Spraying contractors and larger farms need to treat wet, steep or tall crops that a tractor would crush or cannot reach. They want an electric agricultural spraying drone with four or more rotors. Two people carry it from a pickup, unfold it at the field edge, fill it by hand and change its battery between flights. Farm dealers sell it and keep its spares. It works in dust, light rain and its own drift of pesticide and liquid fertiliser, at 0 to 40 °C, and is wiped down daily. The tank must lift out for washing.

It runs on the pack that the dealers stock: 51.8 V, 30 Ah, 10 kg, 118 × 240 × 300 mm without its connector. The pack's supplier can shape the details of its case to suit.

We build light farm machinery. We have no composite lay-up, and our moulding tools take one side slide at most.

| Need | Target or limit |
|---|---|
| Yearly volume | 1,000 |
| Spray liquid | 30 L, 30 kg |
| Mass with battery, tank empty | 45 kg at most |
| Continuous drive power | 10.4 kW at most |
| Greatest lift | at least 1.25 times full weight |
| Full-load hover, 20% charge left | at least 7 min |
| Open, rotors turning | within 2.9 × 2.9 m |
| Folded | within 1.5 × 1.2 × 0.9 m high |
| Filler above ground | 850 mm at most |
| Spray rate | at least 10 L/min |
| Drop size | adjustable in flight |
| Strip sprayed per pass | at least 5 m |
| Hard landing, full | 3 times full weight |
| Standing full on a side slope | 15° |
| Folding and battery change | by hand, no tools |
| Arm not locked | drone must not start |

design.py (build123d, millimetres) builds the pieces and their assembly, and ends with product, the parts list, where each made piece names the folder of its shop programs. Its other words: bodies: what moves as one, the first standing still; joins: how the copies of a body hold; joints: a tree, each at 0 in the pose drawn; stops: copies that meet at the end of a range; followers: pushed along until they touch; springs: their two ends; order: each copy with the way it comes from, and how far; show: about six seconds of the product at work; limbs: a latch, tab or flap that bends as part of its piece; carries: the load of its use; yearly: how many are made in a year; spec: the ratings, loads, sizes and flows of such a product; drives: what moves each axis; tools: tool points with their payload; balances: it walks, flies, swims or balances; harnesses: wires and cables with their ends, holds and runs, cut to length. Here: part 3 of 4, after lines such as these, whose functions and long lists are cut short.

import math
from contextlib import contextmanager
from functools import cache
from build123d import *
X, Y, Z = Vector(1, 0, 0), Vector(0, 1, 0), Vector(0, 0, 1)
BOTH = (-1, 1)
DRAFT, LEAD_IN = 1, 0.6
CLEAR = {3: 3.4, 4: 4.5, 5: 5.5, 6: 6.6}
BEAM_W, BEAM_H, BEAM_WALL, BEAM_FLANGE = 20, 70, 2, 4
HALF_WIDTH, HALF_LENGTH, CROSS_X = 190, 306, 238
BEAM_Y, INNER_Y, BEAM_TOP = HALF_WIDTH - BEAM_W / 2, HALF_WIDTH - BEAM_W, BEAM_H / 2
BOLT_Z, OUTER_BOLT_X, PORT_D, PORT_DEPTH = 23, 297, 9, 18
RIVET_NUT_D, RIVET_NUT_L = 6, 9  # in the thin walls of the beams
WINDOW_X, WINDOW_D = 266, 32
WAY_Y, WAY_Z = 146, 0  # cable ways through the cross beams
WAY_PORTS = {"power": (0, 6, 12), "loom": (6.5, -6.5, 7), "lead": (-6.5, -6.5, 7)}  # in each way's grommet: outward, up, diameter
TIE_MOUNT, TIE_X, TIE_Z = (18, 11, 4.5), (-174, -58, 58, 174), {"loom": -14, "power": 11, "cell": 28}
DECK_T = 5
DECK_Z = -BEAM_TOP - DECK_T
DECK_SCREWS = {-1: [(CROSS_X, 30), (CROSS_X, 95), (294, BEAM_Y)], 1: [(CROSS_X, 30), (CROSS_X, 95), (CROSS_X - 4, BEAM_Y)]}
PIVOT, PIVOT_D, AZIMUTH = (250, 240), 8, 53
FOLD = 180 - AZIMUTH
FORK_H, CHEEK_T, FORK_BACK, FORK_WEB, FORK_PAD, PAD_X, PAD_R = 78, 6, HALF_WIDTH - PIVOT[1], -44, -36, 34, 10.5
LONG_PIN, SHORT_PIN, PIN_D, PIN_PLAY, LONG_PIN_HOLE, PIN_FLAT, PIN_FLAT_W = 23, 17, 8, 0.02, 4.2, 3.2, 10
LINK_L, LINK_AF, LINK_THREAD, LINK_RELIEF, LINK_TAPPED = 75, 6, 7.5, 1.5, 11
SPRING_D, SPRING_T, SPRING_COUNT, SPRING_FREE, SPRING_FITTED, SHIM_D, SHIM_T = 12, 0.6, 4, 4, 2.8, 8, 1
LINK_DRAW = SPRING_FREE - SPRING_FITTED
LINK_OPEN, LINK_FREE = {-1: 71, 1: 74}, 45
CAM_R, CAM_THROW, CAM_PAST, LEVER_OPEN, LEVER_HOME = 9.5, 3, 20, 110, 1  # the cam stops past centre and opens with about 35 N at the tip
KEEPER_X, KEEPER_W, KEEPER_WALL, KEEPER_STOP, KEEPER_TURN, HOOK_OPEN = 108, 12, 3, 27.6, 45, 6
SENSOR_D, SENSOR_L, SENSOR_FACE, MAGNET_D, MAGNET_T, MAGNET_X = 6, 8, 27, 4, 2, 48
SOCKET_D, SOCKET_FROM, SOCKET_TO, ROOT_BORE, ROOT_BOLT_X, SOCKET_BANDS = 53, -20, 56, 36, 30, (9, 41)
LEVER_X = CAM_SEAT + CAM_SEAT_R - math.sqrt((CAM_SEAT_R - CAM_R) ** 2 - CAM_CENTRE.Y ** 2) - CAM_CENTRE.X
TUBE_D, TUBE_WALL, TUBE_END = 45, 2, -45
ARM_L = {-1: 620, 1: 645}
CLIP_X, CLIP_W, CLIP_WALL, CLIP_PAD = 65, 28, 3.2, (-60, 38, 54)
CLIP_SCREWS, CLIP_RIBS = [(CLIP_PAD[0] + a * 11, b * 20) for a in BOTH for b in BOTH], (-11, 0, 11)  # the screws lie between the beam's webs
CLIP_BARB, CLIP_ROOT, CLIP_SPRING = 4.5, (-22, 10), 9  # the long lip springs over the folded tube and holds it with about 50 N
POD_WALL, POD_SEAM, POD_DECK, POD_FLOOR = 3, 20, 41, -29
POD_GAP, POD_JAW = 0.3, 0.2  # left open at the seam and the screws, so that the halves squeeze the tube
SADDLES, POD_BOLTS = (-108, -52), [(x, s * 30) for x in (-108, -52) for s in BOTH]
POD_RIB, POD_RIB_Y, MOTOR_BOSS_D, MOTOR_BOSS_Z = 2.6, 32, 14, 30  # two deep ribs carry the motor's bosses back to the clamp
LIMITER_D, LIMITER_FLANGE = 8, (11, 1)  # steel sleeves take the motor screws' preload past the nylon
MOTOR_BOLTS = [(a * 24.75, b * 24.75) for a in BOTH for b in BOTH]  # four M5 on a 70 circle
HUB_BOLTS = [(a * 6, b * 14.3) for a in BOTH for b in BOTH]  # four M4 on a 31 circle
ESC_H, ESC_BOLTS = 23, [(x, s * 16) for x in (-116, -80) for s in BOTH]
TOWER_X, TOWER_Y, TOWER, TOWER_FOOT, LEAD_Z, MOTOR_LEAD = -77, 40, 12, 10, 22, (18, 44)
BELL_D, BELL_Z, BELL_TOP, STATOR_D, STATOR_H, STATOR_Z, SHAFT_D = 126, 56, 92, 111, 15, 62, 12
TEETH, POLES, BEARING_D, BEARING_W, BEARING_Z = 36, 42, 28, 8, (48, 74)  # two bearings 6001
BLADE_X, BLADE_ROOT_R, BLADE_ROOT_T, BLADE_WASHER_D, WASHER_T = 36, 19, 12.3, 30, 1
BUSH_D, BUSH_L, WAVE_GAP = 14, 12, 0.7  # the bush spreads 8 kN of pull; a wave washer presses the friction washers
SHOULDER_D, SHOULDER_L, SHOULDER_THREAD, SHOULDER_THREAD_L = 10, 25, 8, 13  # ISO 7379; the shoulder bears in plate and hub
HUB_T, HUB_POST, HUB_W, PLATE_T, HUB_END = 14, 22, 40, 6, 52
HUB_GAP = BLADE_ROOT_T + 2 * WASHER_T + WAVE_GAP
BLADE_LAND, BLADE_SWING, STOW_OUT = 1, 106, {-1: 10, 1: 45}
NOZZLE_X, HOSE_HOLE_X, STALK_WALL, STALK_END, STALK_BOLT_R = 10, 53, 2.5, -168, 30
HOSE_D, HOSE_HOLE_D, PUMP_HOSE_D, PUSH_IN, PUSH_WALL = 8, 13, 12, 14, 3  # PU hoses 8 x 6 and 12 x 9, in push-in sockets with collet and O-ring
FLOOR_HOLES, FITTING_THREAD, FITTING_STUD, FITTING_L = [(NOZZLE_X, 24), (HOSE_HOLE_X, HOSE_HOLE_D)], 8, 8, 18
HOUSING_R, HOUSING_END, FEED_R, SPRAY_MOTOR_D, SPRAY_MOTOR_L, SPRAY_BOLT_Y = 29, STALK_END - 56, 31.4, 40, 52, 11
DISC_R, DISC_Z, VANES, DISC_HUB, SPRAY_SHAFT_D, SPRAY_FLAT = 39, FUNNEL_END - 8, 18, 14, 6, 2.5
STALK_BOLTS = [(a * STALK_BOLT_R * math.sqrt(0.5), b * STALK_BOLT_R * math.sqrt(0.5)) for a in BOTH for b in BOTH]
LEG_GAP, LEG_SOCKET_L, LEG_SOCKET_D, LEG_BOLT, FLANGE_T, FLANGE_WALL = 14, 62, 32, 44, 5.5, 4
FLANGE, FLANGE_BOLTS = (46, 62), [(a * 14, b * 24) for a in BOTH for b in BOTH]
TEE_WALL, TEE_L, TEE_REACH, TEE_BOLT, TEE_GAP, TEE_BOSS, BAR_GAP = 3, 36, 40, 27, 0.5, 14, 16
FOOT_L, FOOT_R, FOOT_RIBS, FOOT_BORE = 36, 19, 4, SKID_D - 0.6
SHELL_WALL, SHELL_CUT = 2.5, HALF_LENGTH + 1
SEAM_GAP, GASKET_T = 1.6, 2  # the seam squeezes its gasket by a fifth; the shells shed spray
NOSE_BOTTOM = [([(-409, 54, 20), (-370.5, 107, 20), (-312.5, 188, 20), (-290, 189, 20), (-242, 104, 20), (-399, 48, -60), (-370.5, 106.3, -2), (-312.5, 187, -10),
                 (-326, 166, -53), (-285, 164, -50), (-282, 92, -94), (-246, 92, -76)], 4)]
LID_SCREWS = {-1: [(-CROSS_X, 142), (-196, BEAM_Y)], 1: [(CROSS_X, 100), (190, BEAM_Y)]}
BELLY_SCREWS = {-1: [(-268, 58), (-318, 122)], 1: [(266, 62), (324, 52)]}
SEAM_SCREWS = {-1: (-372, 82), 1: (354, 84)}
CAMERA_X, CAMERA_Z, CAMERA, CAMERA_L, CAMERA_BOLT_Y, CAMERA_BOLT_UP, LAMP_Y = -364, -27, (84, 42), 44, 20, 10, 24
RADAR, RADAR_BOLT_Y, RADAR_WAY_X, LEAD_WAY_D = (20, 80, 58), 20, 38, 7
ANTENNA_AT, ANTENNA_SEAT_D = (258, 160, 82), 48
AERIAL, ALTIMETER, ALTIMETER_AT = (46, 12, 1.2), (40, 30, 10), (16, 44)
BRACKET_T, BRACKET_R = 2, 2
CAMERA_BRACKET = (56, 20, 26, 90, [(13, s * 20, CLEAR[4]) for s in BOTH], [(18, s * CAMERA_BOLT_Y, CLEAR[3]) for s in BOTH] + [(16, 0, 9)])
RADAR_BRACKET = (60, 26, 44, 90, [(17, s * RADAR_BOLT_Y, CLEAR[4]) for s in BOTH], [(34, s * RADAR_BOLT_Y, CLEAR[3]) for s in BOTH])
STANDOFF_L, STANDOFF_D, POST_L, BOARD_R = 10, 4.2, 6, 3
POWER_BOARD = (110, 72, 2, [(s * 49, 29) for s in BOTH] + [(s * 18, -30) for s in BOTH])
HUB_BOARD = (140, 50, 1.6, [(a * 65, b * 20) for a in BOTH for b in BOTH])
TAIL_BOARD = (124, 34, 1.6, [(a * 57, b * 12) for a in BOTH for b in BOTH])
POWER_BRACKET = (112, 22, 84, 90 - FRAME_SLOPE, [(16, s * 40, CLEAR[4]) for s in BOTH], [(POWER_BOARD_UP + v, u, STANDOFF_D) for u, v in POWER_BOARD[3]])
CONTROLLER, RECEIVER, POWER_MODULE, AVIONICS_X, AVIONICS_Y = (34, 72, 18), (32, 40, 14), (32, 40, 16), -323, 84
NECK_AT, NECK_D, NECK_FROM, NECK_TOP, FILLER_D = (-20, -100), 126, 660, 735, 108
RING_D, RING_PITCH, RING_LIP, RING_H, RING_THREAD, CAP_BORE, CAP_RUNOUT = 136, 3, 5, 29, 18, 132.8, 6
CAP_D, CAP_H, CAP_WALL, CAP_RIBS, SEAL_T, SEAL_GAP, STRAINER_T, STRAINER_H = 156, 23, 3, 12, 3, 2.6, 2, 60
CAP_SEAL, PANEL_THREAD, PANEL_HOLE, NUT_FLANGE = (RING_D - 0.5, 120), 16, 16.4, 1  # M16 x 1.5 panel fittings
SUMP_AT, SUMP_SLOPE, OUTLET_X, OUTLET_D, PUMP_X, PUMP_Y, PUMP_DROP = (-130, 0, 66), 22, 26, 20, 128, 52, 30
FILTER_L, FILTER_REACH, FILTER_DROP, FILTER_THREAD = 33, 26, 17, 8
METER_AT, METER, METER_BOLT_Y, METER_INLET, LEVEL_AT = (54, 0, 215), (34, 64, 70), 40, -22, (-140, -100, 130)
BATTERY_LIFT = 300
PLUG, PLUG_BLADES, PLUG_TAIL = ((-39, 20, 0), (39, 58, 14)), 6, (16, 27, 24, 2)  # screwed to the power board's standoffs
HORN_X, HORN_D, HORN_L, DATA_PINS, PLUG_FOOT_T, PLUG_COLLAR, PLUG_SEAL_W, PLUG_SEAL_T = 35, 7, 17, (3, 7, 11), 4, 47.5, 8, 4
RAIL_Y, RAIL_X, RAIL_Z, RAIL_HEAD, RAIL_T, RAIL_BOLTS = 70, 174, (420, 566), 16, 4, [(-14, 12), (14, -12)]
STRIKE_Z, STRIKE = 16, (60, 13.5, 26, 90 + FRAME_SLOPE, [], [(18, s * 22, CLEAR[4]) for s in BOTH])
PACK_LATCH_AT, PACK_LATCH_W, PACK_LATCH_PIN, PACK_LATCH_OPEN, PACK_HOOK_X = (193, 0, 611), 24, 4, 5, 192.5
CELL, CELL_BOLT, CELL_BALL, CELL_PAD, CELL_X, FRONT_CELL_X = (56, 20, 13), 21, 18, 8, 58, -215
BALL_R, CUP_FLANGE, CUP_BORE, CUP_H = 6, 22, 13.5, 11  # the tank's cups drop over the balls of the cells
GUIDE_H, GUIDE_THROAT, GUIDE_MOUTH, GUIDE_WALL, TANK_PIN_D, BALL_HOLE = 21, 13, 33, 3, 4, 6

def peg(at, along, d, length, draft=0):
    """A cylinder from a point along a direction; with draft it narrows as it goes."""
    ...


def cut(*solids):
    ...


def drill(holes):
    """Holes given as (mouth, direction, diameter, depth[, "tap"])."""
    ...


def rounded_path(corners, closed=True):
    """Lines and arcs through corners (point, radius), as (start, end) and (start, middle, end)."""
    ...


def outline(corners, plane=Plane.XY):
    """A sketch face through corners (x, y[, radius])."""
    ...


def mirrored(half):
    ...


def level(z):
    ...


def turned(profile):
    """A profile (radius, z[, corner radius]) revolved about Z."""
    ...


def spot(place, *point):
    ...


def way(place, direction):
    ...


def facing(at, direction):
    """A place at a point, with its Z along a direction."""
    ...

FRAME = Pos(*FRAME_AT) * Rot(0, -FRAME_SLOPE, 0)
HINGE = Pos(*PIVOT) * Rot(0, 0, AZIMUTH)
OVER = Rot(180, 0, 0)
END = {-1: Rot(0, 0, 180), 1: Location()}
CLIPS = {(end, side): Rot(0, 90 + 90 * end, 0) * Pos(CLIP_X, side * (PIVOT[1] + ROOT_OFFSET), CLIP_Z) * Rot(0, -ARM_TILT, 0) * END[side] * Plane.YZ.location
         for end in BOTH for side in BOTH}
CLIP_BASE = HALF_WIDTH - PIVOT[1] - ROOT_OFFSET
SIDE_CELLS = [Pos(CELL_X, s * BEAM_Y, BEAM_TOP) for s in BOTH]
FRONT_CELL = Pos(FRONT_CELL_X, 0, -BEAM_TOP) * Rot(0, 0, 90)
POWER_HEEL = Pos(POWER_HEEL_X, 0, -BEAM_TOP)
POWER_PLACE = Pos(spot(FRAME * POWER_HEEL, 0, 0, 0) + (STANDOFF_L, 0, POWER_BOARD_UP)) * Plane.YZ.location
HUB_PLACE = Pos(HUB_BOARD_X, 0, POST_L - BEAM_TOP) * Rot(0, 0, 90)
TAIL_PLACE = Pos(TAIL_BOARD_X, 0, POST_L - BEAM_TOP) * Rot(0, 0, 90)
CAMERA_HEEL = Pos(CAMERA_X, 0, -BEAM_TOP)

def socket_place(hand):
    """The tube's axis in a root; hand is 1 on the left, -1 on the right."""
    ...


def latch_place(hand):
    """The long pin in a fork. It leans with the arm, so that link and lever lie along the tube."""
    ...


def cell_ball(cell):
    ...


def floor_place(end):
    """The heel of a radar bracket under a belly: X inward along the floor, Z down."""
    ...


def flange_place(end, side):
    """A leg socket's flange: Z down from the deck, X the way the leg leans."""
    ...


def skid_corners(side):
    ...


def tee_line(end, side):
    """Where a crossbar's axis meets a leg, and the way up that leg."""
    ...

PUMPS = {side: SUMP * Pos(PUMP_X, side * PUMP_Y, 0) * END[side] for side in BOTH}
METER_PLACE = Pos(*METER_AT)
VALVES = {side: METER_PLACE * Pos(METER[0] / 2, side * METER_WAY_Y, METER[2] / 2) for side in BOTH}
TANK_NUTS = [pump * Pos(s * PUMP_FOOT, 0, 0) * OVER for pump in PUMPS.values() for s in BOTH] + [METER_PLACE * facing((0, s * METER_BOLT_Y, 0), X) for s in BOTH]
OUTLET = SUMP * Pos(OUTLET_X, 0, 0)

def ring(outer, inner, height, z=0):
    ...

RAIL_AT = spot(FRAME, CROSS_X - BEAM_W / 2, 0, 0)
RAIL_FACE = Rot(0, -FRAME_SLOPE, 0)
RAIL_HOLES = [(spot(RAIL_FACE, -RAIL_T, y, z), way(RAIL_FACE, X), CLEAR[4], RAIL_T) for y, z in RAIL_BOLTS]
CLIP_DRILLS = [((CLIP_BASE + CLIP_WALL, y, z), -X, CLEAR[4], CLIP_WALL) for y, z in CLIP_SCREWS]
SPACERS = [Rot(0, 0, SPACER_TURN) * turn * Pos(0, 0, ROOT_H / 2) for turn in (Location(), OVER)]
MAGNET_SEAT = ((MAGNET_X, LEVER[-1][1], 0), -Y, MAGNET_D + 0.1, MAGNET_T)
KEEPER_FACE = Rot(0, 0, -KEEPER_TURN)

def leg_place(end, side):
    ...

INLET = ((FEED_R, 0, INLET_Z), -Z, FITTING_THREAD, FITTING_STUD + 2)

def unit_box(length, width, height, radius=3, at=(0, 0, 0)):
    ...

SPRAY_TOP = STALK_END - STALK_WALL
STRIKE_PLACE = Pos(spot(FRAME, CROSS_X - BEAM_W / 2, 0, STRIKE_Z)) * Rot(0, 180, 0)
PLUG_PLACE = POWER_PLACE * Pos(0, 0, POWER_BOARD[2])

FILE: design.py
def make_link_aerial():
    return unit_box(*AERIAL, 1)


def make_height_radar():
    return unit_box(*ALTIMETER)


def make_power_module():
    return unit_box(*POWER_MODULE)


# ---- Standard parts
def hex_socket(z, across, depth):
    corners = [(X * (across / math.sqrt(3))).rotate(Axis.Z, 60 * k) for k in range(6)]
    return Solid.extrude(outline([(p.X, p.Y) for p in corners], level(z)), Z * -depth)


def make_cap_screw(d, length):
    head, key = {3: (5.5, 2.5), 4: (7, 3), 5: (8.5, 4)}[d]
    with BuildPart() as screw:
        add(turned([(0, -length), (d / 2, -length), (d / 2, 0), (head / 2, 0), (head / 2, d), (0, d)]))
        cut(hex_socket(d, key, d / 2))
    return screw.part


def make_button_screw(d, length):
    head, key = {3: (5.7, 2), 4: (7.6, 2.5), 5: (9.5, 3), 6: (10.5, 4)}[d]
    with BuildPart() as screw:
        add(turned([(0, -length), (d / 2, -length), (d / 2, 0), (head / 2, 0), (head / 2, 0.15 * d), (0.45 * d, 0.55 * d), (0, 0.55 * d)]))
        cut(hex_socket(0.55 * d, key, 0.35 * d))
    return screw.part


def make_tapping_screw():
    with BuildPart() as screw:
        add(turned([(0, -13), (0.3, -13), (1.45, -10.7), (1.45, 0), (2.75, 0), (2.75, 1.4), (1.8, 2.4), (0, 2.4)]))
        cut(hex_socket(2.4, 2, 1.3))
    return screw.part


def make_shoulder_screw():
    r, tip = SHOULDER_D / 2 - PIN_PLAY, -SHOULDER_L - SHOULDER_THREAD_L
    with BuildPart() as screw:
        add(turned([(0, tip), (SHOULDER_THREAD / 2, tip), (SHOULDER_THREAD / 2, -SHOULDER_L), (r, -SHOULDER_L), (r, 0), (8, 0), (8, 7), (0, 7)]))
        cut(hex_socket(7, 5, 4))
    return screw.part


def make_nut(d, across, height, collar=0):
    with BuildPart() as nut:
        add([hex_socket(height, across, height), peg((0, 0, 0), Z, across - 0.4, height + collar)])
        drill([((0, 0, 0), Z, d, height + collar)])
    return nut.part


def make_rivet_nut():
    return ring(RIVET_NUT_D, 4, RIVET_NUT_L, -RIVET_NUT_L)  # without its flush head and the bulge that setting raises behind the wall


def make_wave_washer():
    return ring(20, 10.5, 0.5)


def make_latch_spring():
    """Disc springs in series on their shim, at the fitted height."""
    each, inner, outer = SPRING_FITTED / SPRING_COUNT, LONG_PIN_HOLE / 2, SPRING_D / 2
    with BuildPart() as stack:
        add(turned([(inner, 0), (SHIM_D / 2, 0), (SHIM_D / 2, SHIM_T), (inner, SHIM_T)]))
        for k in range(SPRING_COUNT):
            (foot, crown, land), z = (outer, inner, -0.5) if k % 2 else (inner, outer, 0.5), SHIM_T + k * each
            add(turned([(foot, z), (foot + land, z), (crown, z + each - SPRING_T), (crown, z + each), (crown - land, z + each), (foot, z + SPRING_T)]))
    return stack.part


def make_compression_limiter():
    (flange, thick), bore, length = LIMITER_FLANGE, CLEAR[5] / 2, POD_DECK - MOTOR_BOSS_Z
    with BuildPart() as sleeve:
        add(turned([(bore, thick), (flange / 2, thick), (flange / 2, 0), (LIMITER_D / 2 + 0.04, 0), (LIMITER_D / 2 + 0.04, LEAD_IN - length), (LIMITER_D / 2 - 0.3, -length), (bore, -length)]))
    return sleeve.part


def make_blanking_plug(d):
    with BuildPart() as plug:
        add(turned([(0, 1), (d / 2 + 1.5, 1, 0.8), (d / 2 + 1.5, 0), (d / 2, 0), (d / 2, -POD_WALL - 0.1), (d / 2 + 0.4, -POD_WALL - 0.3),
                    (d / 2 - 0.3, -POD_WALL - 2), (d / 2 - 1, -POD_WALL - 2), (d / 2 - 1, 0), (0, 0)]))
    return plug.part


def make_blade_bush():
    return ring(BUSH_D, SHOULDER_D + 0.02, BUSH_L, -BUSH_L / 2)


def make_spacer_post():
    with BuildPart() as post:
        add([hex_socket(POST_L, 5, POST_L), peg((0, 0, 0), -Z, 3, DECK_T - 0.5)])
        drill([((0, 0, POST_L), -Z, 3, POST_L - 0.5)])
    return post.part


# ---- The copies, in the order in which they are fitted
# Screws in metal threads take medium threadlocker unless they have a locknut. Those that touch PC or PC-ABS, which it cracks, come with a dry nylon patch
# instead; the joins list neither
PLACES, BODIES, PARTS, ORDER = {}, {"frame": []}, {}, [[]]
JOINS, JOINTS, STOPS, DRIVES, LIMBS, FOLLOWERS, SPRINGS = [], [], [], [], [], [], []
UP = way(FRAME, Z)


def copy(piece, place, body="frame"):
    PLACES.setdefault(piece, []).append(place)
    name = f"{piece}-{len(PLACES[piece])}"
    BODIES.setdefault(body, []).append(name)
    return name


def put(names, direction=None, travel=60, **more):
    ORDER[-1].append({"put": names, **({"from": direction, "travel": travel} if direction else {}), **more})
    return names


def fit(piece, places, body="frame", side=Z, travel=60):
    """Copies of a piece; each comes from that side of its own."""
    steps, names = {}, []
    for place in places:
        names.append(copy(piece, place, body))
        steps.setdefault(tuple(round(v, 5) for v in way(place, side)), []).append(names[-1])
    for direction, together in steps.items():
        put(together, direction, travel)
    return names


def one(piece, place, body="frame", side=Z, travel=60):
    return fit(piece, [place], body, side, travel)[0]


def screws(size, places, body="frame", grip=None, well=0):
    """Screws with their heads at the places; with a grip, a locknut that far under each head."""
    names = fit(size, places, body, travel=int(size.split("x")[-1]) + 3 + well)
    if grip:
        fit("Locknut M4", [place * Pos(0, 0, -grip) * OVER for place in places], body, travel=12)
    return names


@contextmanager
def group(name, direction=None, travel=100, **more):
    """What is built aside and then fitted as one."""
    ORDER.append([])
    yield
    steps = ORDER.pop()
    ORDER[-1].append({"group": name, "steps": [{"put": steps[0]["put"]}, *steps[1:]]})
    put([f"@{name}"], direction, travel, **more)


def hinge(name, on, moves, place, **more):
    JOINTS.append({"name": name, "type": "hinge", "on": on, "moves": moves, "at": place.position, "axis": way(place, Z), **more})


def stop(joint, at, *between):
    STOPS.append({"joint": joint, "at": at, "between": between})


def levelled(place):
    """A pod is turned on its tube until its motor stands upright."""
    along = way(place, X)
    return Plane(place.position, along, Z - along * along.Z).location


# Arms: the corner's turn in the frame, end, side, the rotor's angle to its arm, and its sense (1 is anticlockwise from above).
ARMS = {"front left": (Rot(0, 0, 180), -1, -1, 118, -1), "front right": (Rot(0, 180, 0), -1, 1, 0, 1),
        "rear left": (OVER, 1, -1, -73, 1), "rear right": (Location(), 1, 1, -70, -1)}
REAR = {name: side for name, (_, end, side, *_) in ARMS.items() if end > 0}
SIDES = {-1: "left", 1: "right"}
CORNERS = {name: FRAME * arm[0] for name, arm in ARMS.items()}
TUBES = {name: CORNERS[name] * HINGE * socket_place(-arm[2]) for name, arm in ARMS.items()}
LATCHES = {name: CORNERS[name] * Pos(*PIVOT) * latch_place(-arm[2]) for name, arm in ARMS.items()}
UPRIGHT = {name: Location() if end * side > 0 else OVER for name, (_, end, side, *_) in ARMS.items()}
PODS = {name: levelled(TUBES[name] * Pos(ARM_L[arm[1]], 0, 0)) for name, arm in ARMS.items()}
KEEPERS = {name: TUBES[name] * Plane((KEEPER_X, 0, 0), -Y, X * -end * side).location for name, (_, end, side, *_) in ARMS.items()}
SENSORS = {name: place * facing((SENSOR_FACE, 0, 0), X) for name, place in KEEPERS.items()}
CAMERA_PLACE = FRAME * Plane((CAMERA_X, 0, CAMERA_Z), -Y, -X).location
RADAR_PLACES = {end: FRAME * floor_place(end) * Rot(0, -90, 0) for end in BOTH}
LEAD_WAYS = {end: FRAME * floor_place(end) * Pos(RADAR_WAY_X, 0, 0) for end in BOTH}
LEVEL_PLACE = facing(LEVEL_AT, -Y)
POLE_PLACES = [POWER_PLACE * Pos(s * PLUG_TAIL[0], 0, POWER_BOARD[2]) for s in BOTH]
TIES = {**{(side, row, x): FRAME * Plane((x, side * INNER_Y, z), X, Y * -side).location for side in BOTH for row, z in TIE_Z.items() for x in TIE_X if row != "cell" or x > CELL_X},
        **{(side, "hose"): FRAME * Plane((202, side * HALF_WIDTH, -24), X + Z * 1.6, Y * side).location for side in BOTH}}


def aerial_place(side):
    """On the inside of the facet beside the nose's floor."""
    corners, _ = NOSE_BOTTOM[0]
    chin, cheek, keel = (Vector(x, side * y, z) for x, y, z in (corners[k] for k in (5, 8, 10)))
    return FRAME * Plane(chin * 0.38 + cheek * 0.17 + keel * 0.45, chin - keel, (keel - chin).cross(cheek - chin) * side).offset(SHELL_WALL).location


AERIALS = [aerial_place(side) for side in BOTH]
ALTIMETER_PLACE = FRAME * floor_place(1) * Pos(*ALTIMETER_AT, -SHELL_WALL) * OVER


def rivet_nuts(places, beam_copy):
    JOINS.extend([nut, beam_copy, "crimp"] for nut in fit("Rivet nut", places, travel=15))


def build_frame():
    one("Front cross beam", FRAME * Pos(-CROSS_X, 0, 0) * Rot(0, 0, 90))
    one("Side beam", FRAME * Pos(0, -BEAM_Y, 0), side=-Y)
    one("Rear cross beam", FRAME * Pos(CROSS_X, 0, 0) * Rot(0, 0, 90), side=X)
    one("Side beam", FRAME * Pos(0, BEAM_Y, 0), side=Y)
    for name, corner in CORNERS.items():
        latch, link, draw = LATCHES[name], f"{name} link", f"{name} draw"
        flat = latch * facing((-PIN_FLAT, 0, 0), -X)
        head = flat * Pos(0, 0, SHIM_T + SPRING_FITTED)
        with group(f"{name} fork", way(corner, Y)):
            PARTS[name, "fork"] = one(f"Hinge fork {SIDES[ARMS[name][2]]}", corner * Pos(*PIVOT))
            PARTS[name, "pin"] = one("Long pin", latch, link, -Z)
            PARTS[name, "link"] = one("Latch link", latch * Pos(PIN_D / 2 - PIN_PLAY + LINK_DRAW, 0, 0) * Rot(0, 90, 0), draw)
            PARTS[name, "spring"] = put([copy("Latch spring", flat, link)], way(latch, -Y), 30)[0]
            screws("Cap screw M4x20", [head], draw)
        SPRINGS.append({"copy": PARTS[name, "spring"], "from": [link, flat.position], "to": [draw, head.position]})
        screws("Button screw M5x40", [corner * facing((CROSS_X, PIVOT[1] + FORK_WEB, s * BOLT_Z), Y) for s in BOTH])
        screws("Button screw M5x30", [corner * facing((OUTER_BOLT_X, INNER_Y, s * BOLT_Z), -Y) for s in BOTH])
    for end, name in zip(BOTH, ("Front deck", "Rear deck")):
        one(name, FRAME * Pos(0, 0, DECK_Z), side=-Z)
        screws("Button screw M4x10", [FRAME * Pos(end * x, y, DECK_Z) * OVER for x, y in mirrored(DECK_SCREWS[end])])
    for (end, side), place in CLIPS.items():
        rivet_nuts([FRAME * place * facing((CLIP_BASE, y, z), X) for y, z in CLIP_SCREWS], f"Side beam-{1 + (side > 0)}")
        PARTS[end, side, "clip"] = one("Arm clip", FRAME * place, side=X)
        screws("Button screw M4x12", [FRAME * place * facing(Vector(at) - X * 0.15, X) for at, *_ in CLIP_DRILLS])
    for cell in [FRONT_CELL, *SIDE_CELLS]:
        one("Weighing cell", FRAME * cell)
        screws("Button screw M4x10", [FRAME * cell * Pos(s * CELL_BOLT, 0, 5) for s in BOTH])
    for key, place in TIES.items():
        PARTS[key] = one("Tie mount", place)
        JOINS.append([PARTS[key], f"Side beam-{1 + (key[0] > 0)}", "glue"])
    for side in BOTH:
        place = Pos(RAIL_AT + Y * side * RAIL_Y)
        rivet_nuts([place * RAIL_FACE * facing((0, y, z), -X) for y, z in RAIL_BOLTS], "Rear cross beam-1")
        one("Battery rail", place, side=way(RAIL_FACE, -X))
        screws("Button screw M4x12", [place * facing(at + along * 0.08, -along) for at, along, *_ in RAIL_HOLES])
    seats = [FRAME * facing((CROSS_X - BEAM_W / 2, y, STRIKE_Z - h), -X) for h, y, _ in STRIKE[5]]
    rivet_nuts(seats, "Rear cross beam-1")
    one("Battery strike", STRIKE_PLACE, side=X)
    screws("Button screw M4x10", [seat * Pos(0, 0, BRACKET_T) for seat in seats])


def fit_board(name, place, thickness, holes, side):
    fit("Spacer post", [FRAME * place * Pos(u, v, -POST_L) for u, v in holes], travel=10)
    one(name, FRAME * place, side=side)
    screws("Button screw M3x6", [FRAME * place * Pos(u, v, thickness) for u, v in holes])

def build_electronics():
    with group("power board", UP):
        plate = one("Power bracket", FRAME * POWER_HEEL)
        JOINS.extend([post, plate, "press"] for post in fit("Standoff M3x10", [POWER_PLACE * Pos(u, v, -STANDOFF_L) for u, v in POWER_BOARD[3]], side=-Z))
    screws("Button screw M4x8", [FRAME * POWER_HEEL * Pos(x, y, BRACKET_T) for x, y, _ in POWER_BRACKET[4]])
    with group("battery plug", X + Z * 0.3, 40):
        card = one("Power board", POWER_PLACE)
        plug, *poles = put([copy("Battery plug", PLUG_PLACE)] + [copy("Plug pole", place) for place in POLE_PLACES], X)
        JOINS.extend([card, pole, "solder"] for pole in poles)
    screws("Button screw M3x10", [PLUG_PLACE * Pos(u, v, PLUG_FOOT_T) for u, v in POWER_BOARD[3][:2]])
    screws("Button screw M3x6", [PLUG_PLACE * Pos(u, v) for u, v in POWER_BOARD[3][2:]])
    JOINS.append([one("Plug seal", PLUG_PLACE * Pos(0, PLUG_COLLAR, PLUG[1][2] / 2) * Rot(-90, 0, 0)), plug, "glue"])
    fit_board("Hub board", HUB_PLACE, *HUB_BOARD[2:], Z)
    fit_board("Tail board", TAIL_PLACE, *TAIL_BOARD[2:], Z - Y)
    with group("camera", UP):
        camera, *_ = put([copy("Camera", CAMERA_PLACE)] + [copy("Camera lamp", CAMERA_PLACE * Pos(s * LAMP_Y, 0, CAMERA_L)) for s in BOTH])
        JOINS.append([one("Camera seal", CAMERA_PLACE), camera, "glue"])
        one("Camera bracket", FRAME * CAMERA_HEEL, side=X)
        screws("Button screw M3x8", [CAMERA_PLACE * Pos(s * CAMERA_BOLT_Y, CAMERA_BOLT_UP, -BRACKET_T) * OVER for s in BOTH])
    screws("Button screw M4x8", [FRAME * CAMERA_HEEL * Pos(x, y, BRACKET_T) for x, y, _ in CAMERA_BRACKET[4]])
    for name, y in (("Power module", -AVIONICS_Y), ("Flight controller", 0), ("Receiver", AVIONICS_Y)):
        JOINS.append([one(name, FRAME * Pos(AVIONICS_X, y, -BEAM_TOP)), "Front deck-1", "glue"])  # acrylic foam tape


def build_landing_gear():
    for side in BOTH:
        with group(f"{SIDES[side]} skid", -UP):
            tube = one(f"Skid {SIDES[side]}", Location())
            soles = [p for p in rounded_path(skid_corners(side), closed=False) if len(p) == 2 and max(p[0].Z, p[1].Z) < FOOT_R + 1]
            for a, b in soles:
                JOINS.append([*put([copy("Skid foot", facing((a + b) / 2, b - a))], along=tube), tube, "press"])  # stretched on
            for end, name in zip(BOTH, ("Front leg socket", "Rear leg socket")):
                one(name, leg_place(end, side), side=-Z)
        screws("Button screw M4x10", [flange_place(end, side) * Pos(x, y, FLANGE_T) for end in BOTH for x, y in FLANGE_BOLTS])
        screws("Button screw M4x40", [leg_place(end, side) * facing((0, LEG_SOCKET_D / 2, LEG_BOLT), Y) if end * side < 0 else
                                      leg_place(end, side) * facing((0, -LEG_SOCKET_D / 2, LEG_BOLT), -Y) for end in BOTH], grip=LEG_SOCKET_D)
    for end, name in zip(BOTH, ("Front crossbar", "Rear crossbar")):
        at, up = tee_line(end, 1)
        out = Y.cross(up).normalized() * end
        for face in BOTH:
            for side in BOTH:
                tee = Plane(tee_line(end, side)[0], Y * -side, out * face)
                one(f"Tee half {SIDES[1 if tee.y_dir.Z > 0 else -1]}", tee.location, travel=16)
            if face < 0:
                one(name, Plane((at.X, 0, at.Z), Y, out).location)
        screws("Button screw M4x35", [facing(tee_line(end, side)[0] - Y * side * TEE_BOLT + out * TEE_BOSS, out) for side in BOTH], grip=2 * TEE_BOSS)


def build_nozzle(name):
    arm, disc, place = f"{name} arm", f"{name} disc", PODS[name] * Pos(NOZZLE_X, 0, 0)
    with group(f"{name} nozzle", way(place, -Z)):
        housing = one("Nozzle housing", place, arm)
        PARTS[name, "fitting"] = one("Hose fitting", place * Pos(INLET[0]), arm, travel=15)
        motor = PARTS[name, "spray motor"] = put([copy("Spray motor", place, arm), copy("Spray rotor", place, disc)], way(place, -Z), 80)
        one("Nozzle stalk", place, arm)
        screws("Button screw M3x10", [place * Pos(0, s * SPRAY_BOLT_Y, STALK_END + STALK_WALL) for s in BOTH], arm)
        JOINS.append([one("Spray seal", place * Pos(0, 0, SPRAY_TOP - SPRAY_MOTOR_L), arm, -Z), housing, "press"])
        JOINS.append([one("Nozzle funnel", place, arm, -Z), housing, "weld"])
        one("Spray disc", place * Pos(0, 0, DISC_Z), disc, -Z)
        screws("Button screw M3x10", [place * Pos(0, 0, DISC_Z) * OVER], disc)
    screws("Tapping screw 2.9x13", [place * Pos(x, y, POD_FLOOR + POD_WALL) for x, y in STALK_BOLTS], arm)
    hinge(disc, arm, disc, place * Pos(0, 0, SPRAY_TOP - SPRAY_MOTOR_L / 2))
    # Spinning up 6 L/min at full speed takes 0.18 N m to the vanes' tips, 0.24 N m to the rim.
    DRIVES.append({"joint": disc, "by": motor, "rated": 0.25, "peak": 0.5, "speed": 15000 * 6})


def build_arm(name):
    (_, end, side, *_), arm, rotor = ARMS[name], f"{name} arm", f"{name} rotor"
    pivot, tube, pod, latch = CORNERS[name] * HINGE, TUBES[name], PODS[name], LATCHES[name]
    with group(arm, way(CORNERS[name], Y - X * 0.7)):
        carbon = one("Rear arm tube" if end > 0 else "Front arm tube", tube, arm)
        keeper = put([copy("Latch keeper", KEEPERS[name] * KEEPER_FACE.inverse(), arm)], way(tube, -X), 150)[0]
        root = PARTS[name, "root"] = put([copy(f"Arm root {SIDES[side]}", pivot, arm)], way(tube, -X), 120)[0]
        JOINS.extend([[root, carbon, "glue"], [keeper, carbon, "glue"]])
        screws("Cap screw M4x60", [tube * UPRIGHT[name] * Pos(ROOT_BOLT_X, 0, SOCKET_D / 2)], arm, SOCKET_D)  # a cross pin, drawn only snug
        JOINS.extend([spacer, root, "press"] for spacer in fit("Hinge spacer", [pivot * place for place in SPACERS], arm, travel=10))
        with group(f"{name} drive", way(pod, Z)):
            mount = one("Motor mount", pod, arm)
            JOINS.extend([insert, mount, "press"] for insert in fit("Insert M4", [pod * Pos(x, y, POD_JAW + POD_GAP) * OVER for x, y in POD_BOLTS], arm))  # knurled and melted in
            limiters = [pod * Pos(x, y, MOTOR_BOSS_Z) * OVER for x, y in MOTOR_BOLTS]
            JOINS.extend([sleeve, mount, "press"] for sleeve in fit("Compression limiter", limiters, arm, travel=15))
            fixed = [copy(f"Motor {part}", pod, arm) for part in ("base", "stator", "winding")] + [copy("Motor bearing", pod * Pos(0, 0, z), arm) for z in BEARING_Z]
            moving = [copy(f"Motor {part}", pod * Rot(0, 0, ARMS[name][3]), rotor) for part in ("bell", "magnets", "shaft", "circlip")]
            PARTS[name, "motor"] = put(fixed + moving, way(pod, Z))[0]
            screws("Cap screw M5x20", [place * Pos(0, 0, LIMITER_FLANGE[1]) for place in limiters], arm)
            PARTS[name, "controller"] = put([copy("Speed controller", pod, arm), copy("Controller lamp", pod, arm)], way(pod, Z))[0]
            screws("Button screw M3x8", [pod * Pos(x, y, POD_DECK - POD_WALL) * OVER for x, y in ESC_BOLTS], arm)
        PARTS[name, "sensor"] = one("Lock sensor", SENSORS[name], arm, travel=30)  # soldered to its wires outside the tube, then potted in
        JOINS.append([PARTS[name, "sensor"], keeper, "glue"])
        if end > 0:
            with group(f"{name} bowl", way(pod, -Z)):
                PARTS[name, "bowl"] = one("Pod bowl", pod, arm)
                build_nozzle(name)
                PARTS[name, "grommet"] = one("Hose grommet", pod * Pos(HOSE_HOLE_X, 0, POD_FLOOR + POD_WALL), arm)
                JOINS.append([PARTS[name, "grommet"], PARTS[name, "bowl"], "press"])
        else:
            bowl = one("Pod bowl", pod, arm, -Z)
            JOINS.extend([one(f"Blanking plug {d}", pod * Pos(x, 0, POD_FLOOR) * OVER, arm, travel=10), bowl, "snap"] for x, d in FLOOR_HOLES)
        screws("Cap screw M4x12", [pod * Pos(x, y, POD_JAW - POD_WALL) * OVER for x, y in POD_BOLTS], arm)
    PARTS[name, "sleeve"] = one("Pivot sleeve", pivot * UPRIGHT[name] * Pos(0, 0, FORK_H / 2), travel=90)
    screws("Button screw M6x12", [pivot * UPRIGHT[name] * Pos(0, 0, -FORK_H / 2) * OVER])
    PARTS[name, "seal"] = one("Cable seal", CORNERS[name] * facing((WINDOW_X, INNER_Y, 0), -Y), travel=30)
    JOINS.append([PARTS[name, "seal"], f"Side beam-{1 + (side > 0)}", "press"])
    fold, link, draw, lever, hook = (f"{name} {joint}" for joint in ("fold", "link", "draw", "lever", "hook"))
    with group(lever, path=[way(latch, X * (LINK_THREAD + 2)), way(KEEPERS[name], Y * -2), way(latch, X * 10 - Y * 50)]):  # screwed on with the link swung out
        PARTS[name, "lever"] = one("Latch lever", latch * Pos(LEVER_X, 0, 0), lever)
        JOINS.append([one("Magnet", latch * Pos(LEVER_X, 0, 0) * facing(*MAGNET_SEAT[:2]), lever, -Z, 10), PARTS[name, "lever"], "glue"])
        one("Short pin", latch * Pos(LEVER_X, 0, 0), draw, -Z)
    hinge(link, "frame", link, latch, range=[-LINK_OPEN[end], 0], after={lever: -LEVER_OPEN}, holds_by="hand")
    JOINTS.append({"name": draw, "type": "slide", "on": link, "moves": draw, "at": latch.position, "axis": way(latch, X), "range": [-LINK_DRAW, SPRING_FITTED - SPRING_COUNT * SPRING_T]})
    FOLLOWERS.append({"joint": draw, "between": [PARTS[name, "lever"], root], "toward": -1})
    stop(draw, -LINK_DRAW, PARTS[name, "link"], PARTS[name, "pin"])
    LIMBS.append({"name": hook, "of": keeper, "box": [[TUBE_D / 2 + KEEPER_WALL + 0.5, -TUBE_D, -KEEPER_W], [TUBE_D + 10, 10, KEEPER_W]],
                  "at": spot(KEEPERS[name], 19, 18.6, 0), "axis": way(KEEPERS[name], Z), "range": [0, HOOK_OPEN]})
    hinge(lever, draw, lever, latch * Pos(LEVER_X, 0, 0), range=[-LEVER_OPEN, LEVER_HOME], after={hook: HOOK_OPEN}, holds_by=[PARTS[name, "lever"], keeper])
    hinge(fold, "frame", arm, pivot, range=[0, FOLD], after=before_folding(end, side), holds_by=[PARTS[name, "lever"], root])
    stop(fold, 0, root, PARTS[name, "fork"])
    clip, seat = PARTS[end, side, "clip"], FRAME * CLIPS[end, side]
    stop(fold, FOLD, carbon, clip)
    LIMBS.append({"name": f"{name} clip", "of": clip, "box": [[-TUBE_D / 2 - 5, CLIP_ROOT[1], -CLIP_W], [TUBE_D / 2, TUBE_D, CLIP_W]],
                  "at": spot(seat, *CLIP_ROOT, 0), "axis": way(seat, Z), "range": [0, CLIP_SPRING]})
    FOLLOWERS.append({"joint": f"{name} clip", "between": [clip, carbon], "toward": -1})
    stop(lever, LEVER_HOME, PARTS[name, "lever"], keeper)
    stop(lever, -LEVER_OPEN, PARTS[name, "lever"], PARTS[name, "link"])
    hinge(rotor, arm, rotor, pod * Pos(0, 0, STATOR_Z))
    DRIVES.append({"joint": rotor, "by": [fixed[1], moving[0]], "rated": 8, "peak": 16, "speed": 3800 * 6})


def stowed(name):
    """Both blades swung together, clear of the body."""
    _, end, side, angle, _ = ARMS[name]
    return {f"{name} blade 1": 90, f"{name} blade 2": -90, f"{name} rotor": (90 + end * side * STOW_OUT[end] - angle + 180) % 360 - 180}


def before_folding(end, side):
    """Both rotors of a side are stowed and both latches open; the front arm folds first."""
    pose = {f"front {SIDES[side]} fold": FOLD} if end > 0 else {}
    for name in (f"front {SIDES[side]}", f"rear {SIDES[side]}"):
        pose.update({**stowed(name), f"{name} lever": -LEVER_OPEN, f"{name} link": -LINK_FREE})
    return pose


def build_rotor(name):
    rotor, hub = f"{name} rotor", PODS[name] * Rot(0, 0, ARMS[name][3]) * Pos(0, 0, BELL_TOP)
    pivots = [hub * turn * Pos(BLADE_X, 0, HUB_T) for turn in (END[1], END[-1])]
    post, hand = one("Blade hub", hub, rotor), "CCW" if ARMS[name][4] > 0 else "CW"
    washers = fit("Blade washer", pivots, rotor)
    for k, (pivot, washer) in enumerate(zip(pivots, washers), 1):
        body, middle = f"{name} blade {k}", pivot * Pos(0, 0, WASHER_T + BLADE_ROOT_T / 2)
        with group(body, way(middle, Z)):
            core = one(f"Blade core {hand}", middle, body)
            blade = one(f"Blade {hand}", middle, body)  # shot round the core in its mould
        JOINS.append([blade, core, "overmould"])
        one("Blade bush", middle, body)
        hinge(body, rotor, body, middle, range=[-BLADE_SWING, BLADE_SWING], holds_by=[washer, blade])
        for s in BOTH:
            stop(body, s * BLADE_SWING, blade, post)
    fit("Blade washer", [pivot * Pos(0, 0, WASHER_T + BLADE_ROOT_T) for pivot in pivots], rotor)
    fit("Wave washer", [pivot * Pos(0, 0, HUB_GAP - WAVE_GAP) for pivot in pivots], rotor)
    one("Blade plate", hub * Pos(0, 0, HUB_T + HUB_GAP), rotor)
    screws("Cap screw M4x40", [hub * Pos(x, y, HUB_T + HUB_GAP + PLATE_T) for x, y in HUB_BOLTS], rotor)
    fit("Shoulder screw", [pivot * Pos(0, 0, HUB_GAP + PLATE_T) for pivot in pivots], rotor)


def build_shells():
    for end, name in zip(BOTH, ("Front cross beam-1", "Rear cross beam-1")):
        ways = [FRAME * Plane((end * (CROSS_X - BEAM_W / 2), s * WAY_Y, WAY_Z), Y * -end, X * -end).location for s in BOTH]
        JOINS.extend([transit, name, "press"] for transit in fit("Grommet", ways, travel=24))
    for end, name in zip(BOTH, ("Nose", "Tail")):
        floor, radar = FRAME * floor_place(end), RADAR_PLACES[end]
        with group(f"{name} belly".lower(), path=[way(FRAME, X * -24), UP * -120] if end < 0 else [UP * -70, way(FRAME, X * 150)]):
            shell = one(f"{name} belly", FRAME)
            PARTS[end, "grommet"] = one("Lead grommet", LEAD_WAYS[end], travel=10)
            JOINS.append([PARTS[end, "grommet"], shell, "press"])
            JOINS.extend([unit, shell, "glue"] for unit in (fit("Link aerial", AERIALS, travel=30) if end < 0 else put([copy("Height radar", ALTIMETER_PLACE)], UP)))
            one("Radar bracket", floor)
            screws("Button screw M4x12", [floor * Pos(x, y, BRACKET_T) for x, y, _ in RADAR_BRACKET[4]], grip=BRACKET_T + SHELL_WALL)
            one("Radar", radar)
            screws("Button screw M3x8", [radar * Pos(x, y, -BRACKET_T) * OVER for x, y, _ in RADAR_BRACKET[5]])
        screws("Button screw M4x8", [FRAME * Pos(x, y, DECK_Z - SHELL_WALL) * OVER for x, y in mirrored(BELLY_SCREWS[end])], well=45)
        one(f"{name} gasket", FRAME)


def close_shells():
    one("Nose cover", FRAME, travel=150)
    with group("tail cover", Z, 150):
        one("Tail cover", FRAME)
        fit("Antenna", [FRAME * Pos(at) for at in mirrored([ANTENNA_AT])])
        fit("Panel nut", [FRAME * Pos(at) * Pos(0, 0, -SHELL_WALL) * OVER for at in mirrored([ANTENNA_AT])])
    for end in BOTH:
        screws("Button screw M4x8", [FRAME * Pos(x, y, BEAM_TOP + SHELL_WALL) for x, y in mirrored(LID_SCREWS[end])])
        screws("Tapping screw 2.9x13", [FRAME * Pos(x, y, -SEAM_GAP / 2 - SHELL_WALL) * OVER for x, y in mirrored([SEAM_SCREWS[end]])])


def build_tank():
    neck = Pos(*NECK_AT, NECK_TOP + RING_LIP)
    with group("tank", Z, 650):
        tank = one("Tank", Location())
        front, *sides = [Pos(cell_ball(cell) + Z * CELL_PAD) * OVER for cell in (FRONT_CELL, *SIDE_CELLS)]
        cups = fit("Tank cup", [front], travel=20) + fit("Tank guide", sides, travel=20)
        JOINS.extend([fitting, tank, "weld"] for fitting in cups + fit("Tank nut", TANK_NUTS))  # the cups by hot plate in a jig, the nuts by spinning
        JOINS.append([one("Outlet filter", OUTLET, side=-Z), tank, "weld"])  # spin-welded
        one("Filter cap", OUTLET * Pos(0, 0, -FILTER_L) * OVER, travel=15)
        for side, place in PUMPS.items():
            body = f"{SIDES[side]} pump"
            pump = put([copy("Pump", place), copy("Pump impeller", place, body)], way(place, -Z))
            hinge(body, "frame", body, place * facing((0, 0, -PUMP_DROP), Y))
            DRIVES.append({"joint": body, "by": pump, "rated": 0.025, "peak": 0.05, "speed": 9000 * 6})
        one("Flowmeter", METER_PLACE, side=X)
        screws("Button screw M4x10", [nut * Pos(0, 0, NUT_FLANGE + 3) for nut in TANK_NUTS])
        fit("Check valve", VALVES.values(), travel=15)
        JOINS.append([one("Level sensor", LEVEL_PLACE), tank, "weld"])  # its holder is spin-welded
        JOINS.append([one("Neck ring", neck), tank, "weld"])
        JOINS.append([one("Strainer", neck * Pos(0, 0, -STRAINER_T), travel=80), "Neck ring-1", "rests"])
        cap = neck * Pos(0, 0, SEAL_GAP)
        with group("cap", Z, 30):
            one("Tank cap", cap)
            one("Cap seal", cap * OVER, travel=30)
            one("Breather", cap * Pos(0, 0, CAP_WALL))
            one("Panel nut", cap * OVER)
    JOINS.extend([cup, f"Weighing cell-{k}", "rests"] for k, cup in enumerate(cups, 1))
    for side, cell, guide in zip(BOTH, SIDE_CELLS, cups[1:]):
        pin = copy("Tank pin", facing(cell_ball(cell) + X * (CUP_BORE / 2 + GUIDE_WALL + 0.1), X))
        JOINS.append([*put([pin], path=[X * 26, Y * side * 20, Y * side * 10 - X * 60, Y * side * 60]), guide, "snap"])


def build_battery():
    pack, latch = copy("Battery", Location(), "battery"), copy("Battery latch", Location(), "battery latch")
    put([pack, latch] + [copy("Battery contact", place, "battery") for place in POLE_PLACES], Z, BATTERY_LIFT)
    JOINTS.append({"name": "battery", "type": "slide", "on": "frame", "moves": "battery", "at": (RAIL_X, 0, sum(RAIL_Z) / 2), "axis": Z, "range": [0, BATTERY_LIFT],
                   "comes_out": True, "after": {"battery latch": PACK_LATCH_OPEN}, "holds_by": "hand"})
    hinge("battery latch", "battery", "battery latch", facing(PACK_LATCH_AT, Y), range=[0, PACK_LATCH_OPEN], holds_by=[latch, pack])
    stop("battery", 0, pack, "Battery rail-1")


build_frame()
build_electronics()
build_landing_gear()
for arm_name in ARMS:
    build_arm(arm_name)
build_shells()
build_tank()
close_shells()
for arm_name in ARMS:
    build_rotor(arm_name)
build_battery()


# ---- Wiring
# +52V: battery, 51.8 V, 180 A in a laden hover. The power board feeds each speed controller (female XT90, AWG8) and each spray motor (12 A fuse, XT30).
#       Two fused branches share no wire on their way to the hub board: 2.5 A for the power module alone, and 5 A for the pumps,
#       each of which has its own 2 A fuse there. No fault in the spray system reaches the flight controller's supply.
# +12V: power module, 3 A, for flight controller, receiver, camera, radars and antennas; the trunk takes it aft.
# +5V: regulator on the hub board, 0.5 A, for lock sensors, weighing cells, flowmeter and level sensor.
# The flight controller drives the speed controllers by PWM1 to PWM4, and the drivers in spray motors and pumps by SPRAY and PUMP.
# It reads the pack's gauge and the height radar by CAN, and arms only while all four lock sensors see their levers under the hooks.
# It disarms all drives on command or on loss of the radio; pulling the battery isolates them.
CAN = ["CANH", "CANL"]
BUS, SENSE, VIDEO = ["+12V", "GND", *CAN], ["+5V", "GND"], ["VIDEO", "VRET"]
TRUNK = [*BUS, *SENSE, "PWM3", "PWM4", "SPRAY3", "SPRAY4", "LOCK3", "LOCK4", "CELL2", "CELL3"]
POLES_XT, FEED = ["GND", "+52V"], ["+52V_AVIONICS", "GND", "GND", "+52V_PUMPS"]
# Sockets: family, place on the board, nets from pin 1 on. Those whose supply pins differ take different plugs.
SOCKETS = {
    "Power board": {"battery": ("blades", 0, PLUG_TAIL[1], POLES_XT), "feed": ("XH", 0, 13, FEED),
                    **{name: ("XT90", side * 31, -3 - end * 11.5, POLES_XT) for name, (_, end, side, *_) in ARMS.items()},
                    **{f"{name} nozzle": ("XT30", side * 17, 13, ["GND", f"+52V_{SIDES[side].upper()}"]) for name, side in REAR.items()}},
    "Hub board": {"power module": ("XH", -48, 17, ["+12V", "GND", "+52V_AVIONICS"]), "radar": ("PH", -30, 17, BUS),
                  "flight controller": ("PHD", 0, 17, [*BUS, "PWM1", "LOCK1", "PUMP1", "PUMP2", "FLOW1", "FLOW2", "CELL1", "LEVEL", *TRUNK[6:], "PWM2", "LOCK2", "RX", "TX"]),
                  "camera": ("PH", 26, 17, [*BUS[:2], *VIDEO]), "receiver": ("PH", 46, 17, [*BUS[:2], *VIDEO, "RX", "TX"]),
                  "front left": ("PH", -50, -17, ["PWM1", "GND", *CAN, *SENSE, "LOCK1"]), "feed": ("XH", -31, -17, FEED),
                  "tank": ("PHD", -11, -17, ["+52V_PUMP1", "+52V_PUMP2", "GND", "GND", "PUMP1", "PUMP2", *SENSE, "FLOW1", "FLOW2", *SENSE, "LEVEL", "GND"]),
                  "cell 1": ("PH", 11, -17, [*SENSE, "CELL1"]), "trunk": ("PHD", 26, -17, TRUNK),
                  "front right": ("PH", 50, -17, ["PWM2", "GND", *CAN, *SENSE, "LOCK2"])},
    "Tail board": {"trunk": ("PHD", 8, -10, TRUNK), "radar": ("PH", -18, -10, BUS), "left antenna": ("PH", -44, -10, BUS), "right antenna": ("PH", 44, -10, BUS),
                   "height radar": ("PH", 31, -10, BUS), "battery": ("XH", -31, -10, ["GND", *CAN]),
                   "rear left": ("PH", -41, 7, ["PWM3", "GND", *CAN, *SENSE, "LOCK3", "SPRAY3"]), "cell 2": ("PH", -18, 7, [*SENSE, "CELL2"]),
                   "rear right": ("PH", 41, 7, ["PWM4", "GND", *CAN, *SENSE, "LOCK4", "SPRAY4"]), "cell 3": ("PH", 18, 7, [*SENSE, "CELL3"])}}
SIGNAL_BOARDS = {-1: ("Hub board", HUB_PLACE), 1: ("Tail board", TAIL_PLACE)}
COLOURS = {"+52V": "red", "+12V": "red", "+5V": "orange", "GND": "black", "CANH": "yellow", "CANL": "green"}
MOTOR_AMPS, PHASE_AMPS, SPRAY_AMPS, AVIONICS_AMPS, PUMP_AMPS = 45, 60, 8.5, 0.5, 0.6
# Free lengths of each harness, from hold to hold; left and right are alike.
CUTS = {"front phases": [85], "rear phases": [85], "front arm": [818, 125, 118, 118, 118, 180, 155, 275], "rear arm": [775, 145, 55, 115, 185, 205, 270], "rear nozzle": [150],
        "feed": [240, 118, 118, 118, 300], "trunk": [250, 118, 118, 118, 295], "power module": [100], "flight controller": [80],
        "receiver": [100], "camera": [110], "cell 1": [320], "cell 2": [120, 295], "cell 3": [120, 295], "antenna": [210], "nose radar": [78, 242], "tail radar": [78, 167],
        "height radar": [115], "battery data": [90], "aerial 1": [230], "aerial 2": [95], "tank link": [255],
        "suction hose": [122], "pressure hose": [288], "nozzle hose": [180, 52, 6, 155, 912, 145], "tank": [55, 60, 50, 70, 135, 130, 90, 70, 35, 165, 300]}
HARNESSES = []


def in_frame(*point):
    return spot(FRAME, *point)


def plugged(card, name, **more):
    return {"board": f"{card}-1", "ref": f"J{list(SOCKETS[card]).index(name) + 1}", "keyed": "label", **more}


def over(end, name, height):
    """A point above a socket of the hub board or the tail board."""
    card, place = SIGNAL_BOARDS[end]
    return spot(FRAME * place, *SOCKETS[card][name][1:3], height)


def ending(on, by, place, at, out, row=None, **more):
    return {"on": on, "by": by, "at": spot(place, *at), "out": way(place, out), **({"row": way(place, row)} if row else {}), **more}


def tied(key, bundle):
    return {"tie": PARTS[key], "at": spot(TIES[key], 0, 0, TIE_MOUNT[2] + bundle / 2), "along": way(TIES[key], X)}


def through_belly(end):
    return {"by": PARTS[end, "grommet"], "at": spot(LEAD_WAYS[end], 0, 0, -0.5), "along": way(LEAD_WAYS[end], Z)}


def strand(net, a, b, size="AWG26", amps=0.1):
    return [net, a, b, f"{size} {COLOURS.get(net.split('_')[0], 'white')}", amps]


def harness(name, after, ends, runs, wires=(), cables=(), holds=None, cover=None):
    """cover: one for all runs, or a list with one for each."""
    cuts, laid = iter(CUTS[name.replace("left ", "").replace("right ", "")]), []
    for run, over_it in zip(runs, cover if isinstance(cover, list) else [cover] * len(runs)):
        via = [item for step in run[:-1] for item in ([step, next(cuts)] if isinstance(step, str) else [step])] + run[-1:]
        laid.append({"via": via, "cover": over_it} if over_it else via)
    HARNESSES.append({"name": name, "after": after, "ends": ends, "holds": holds or {}, "runs": laid, "wires": list(wires), "cables": list(cables)})


def lead(name, after, end, socket, unit, run, height, holds=None, cover="twisted", **more):
    """A unit's own lead, pin for pin to its socket."""
    card = SIGNAL_BOARDS[end][0]
    wires = [strand(net, f"unit.{k}", f"board.{k}") for k, net in enumerate(SOCKETS[card][socket][3], 1)]
    harness(name, after, {"unit": unit, "board": plugged(card, socket, **more)}, [["unit", *run, over(end, socket, height), "board"]], wires, holds=holds, cover=cover)


def hose(name, d, start, finish, runs, after="@tank", **more):
    harness(name, after, {"in": start, "out": finish}, runs, cables=[{"kind": "white PU hose", "d": d, "from": "in", "to": "out"}], **more)


def pushed_in(on, place, mouth, out, **more):
    """A hose's end, on the floor of a push-in socket."""
    return ending(on, "fitting", place, Vector(mouth) - out * PUSH_IN, out, **more)


def through_way(end, side, port):
    """Two points in the way through a cross beam, from nose to tail."""
    dy, z, _ = WAY_PORTS[port]
    return [in_frame(end * CROSS_X + s * (BEAM_W / 2 + 3), side * (WAY_Y + dy), z) for s in BOTH]


def along_beam(side, row, bundle):
    """The holds and the run from the front cross beam to the rear one."""
    holds = {f"tie {k}": tied((side, row, x), bundle) for k, x in enumerate(TIE_X, 1)}
    return holds, [*through_way(-1, side, row), *holds, *through_way(1, side, row)]


def wire_arm(name):
    (_, end, side, *_), pod, tube, controller = ARMS[name], PODS[name], TUBES[name], PARTS[name, "controller"]
    card, face = SIGNAL_BOARDS[end][0], TOWER_X + TOWER / 2
    nets = SOCKETS[card][name][3]
    harness(f"{name} phases", controller,
            {"motor": ending(PARTS[name, "motor"], "lead", pod, (MOTOR_LEAD[0] - TOWER / 2, MOTOR_LEAD[1], LEAD_Z), -X, Z, pitch=5.5),
             "controller": ending(controller, "solder", pod, (face, TOWER_Y + 3, LEAD_Z), X, Z, pitch=7)},
            [["motor", "controller"]], [[phase, f"motor.{k}", f"controller.{k}", "AWG10 silicone black", PHASE_AMPS] for k, phase in enumerate("UVW", 1)])
    ends = {"controller": ending(controller, "lead", pod, (face, -TOWER_Y - 2, LEAD_Z), X - Y * 0.2, Z), "power": plugged("Power board", name), "signal": plugged(card, name, fitted_in_place=True),
            "sensor": ending(PARTS[name, "sensor"], "solder", SENSORS[name], (0, 0, -SENSOR_L), -Z, X, pitch=1.5, fitted_in_place=True)}
    wires = [strand(net, f"power.{k}", f"controller.{k}", "AWG8 silicone", MOTOR_AMPS) for k, net in enumerate(POLES_XT, 1)]
    wires += [strand(net, f"sensor.{k}", f"signal.{k + 4}", amps=0.02) for k, net in enumerate(nets[4:7], 1)]
    cable = {"kind": "4x0.14 twisted pair cable", "d": 3.9, "from": "signal", "to": "controller",
             "cores": [[net, str(k), str(k + 2), COLOURS.get(net, "white"), 0.05] for k, net in enumerate(nets[:4], 1)]}
    arm = ["seal", spot(tube, -45, -5, 0), spot(tube, 20, -9, 0), spot(tube, 110, -9, 0), spot(pod, -300, 0, -10), spot(pod, -60, -5, -5)]
    turn = [spot(pod, 2, -22, 6), spot(pod, -12, -50, 16), "controller"]
    if end < 0:
        holds, aft = along_beam(side, "power", 12.4)
        runs = [arm + turn, ["seal", *aft, in_frame(290, side * 118, 16), "power"], ["seal", in_frame(-272, side * 130, -3), over(end, name, 26), "signal"]]
    else:
        holds = {"fork": {"at": spot(pod, -32, -5, -3), "along": way(pod, X)}}
        motor, bowl, mouth = PARTS[name, "spray motor"][0], PARTS[name, "bowl"], (NOZZLE_X, 0, POD_FLOOR)
        spray = [("GND", "fused.1", "AWG18 silicone", SPRAY_AMPS), (f"+52V_{SIDES[side].upper()}", "fused.2", "AWG18 silicone", SPRAY_AMPS), (nets[7], "signal.8", "AWG26 silicone", 0.05)]
        harness(f"{name} nozzle", motor,
                {"motor": ending(motor, "lead", pod, (NOZZLE_X, 0, SPRAY_TOP), Z), "plug": ending(bowl, "Mini-Fit 3", pod, mouth, -Z, Y, mates=f"{name} arm.nozzle", amps=13, fitted_in_place=True)},
                [["motor", "plug"]], [strand(net, f"motor.{k}", f"plug.{k}", *size) for k, (net, _, *size) in enumerate(spray, 1)])
        ends["nozzle"], ends["fused"] = ending(bowl, "Mini-Fit 3", pod, mouth, Z, Y, mates=f"{name} nozzle.plug", amps=13), plugged("Power board", f"{name} nozzle")
        wires += [strand(net, pin, f"nozzle.{k}", *size) for k, (net, pin, *size) in enumerate(spray, 1)]
        runs = [[*arm, "fork", *turn], ["fork", "nozzle"], ["seal", in_frame(280, side * 125, -6), "power"],
                ["seal", in_frame(282, side * 138, -16), in_frame(316, side * 95, -8), over(end, name, 26), "signal"],
                ["seal", in_frame(285, side * 145, 10), in_frame(325, side * 90, 22), in_frame(336, side * 35, 18), "fused"]]
    runs.append(["seal", *[spot(tube * UPRIGHT[name], x, -4 * end * side, 12) for x in (-45, 20, 70)], "sensor"])
    holds["seal"] = {"by": PARTS[name, "seal"], "at": in_frame(end * WINDOW_X, side * BEAM_Y, 0), "along": Y, "after": PARTS[name, "seal"]}
    for plug in ends.values():
        if "board" in plug:
            plug["after"] = PARTS[name, "sleeve"]
    harness(f"{name} arm", f"@{name} drive", ends, runs, wires, [cable], holds, [None] * (len(runs) - 1) + ["sleeve"])
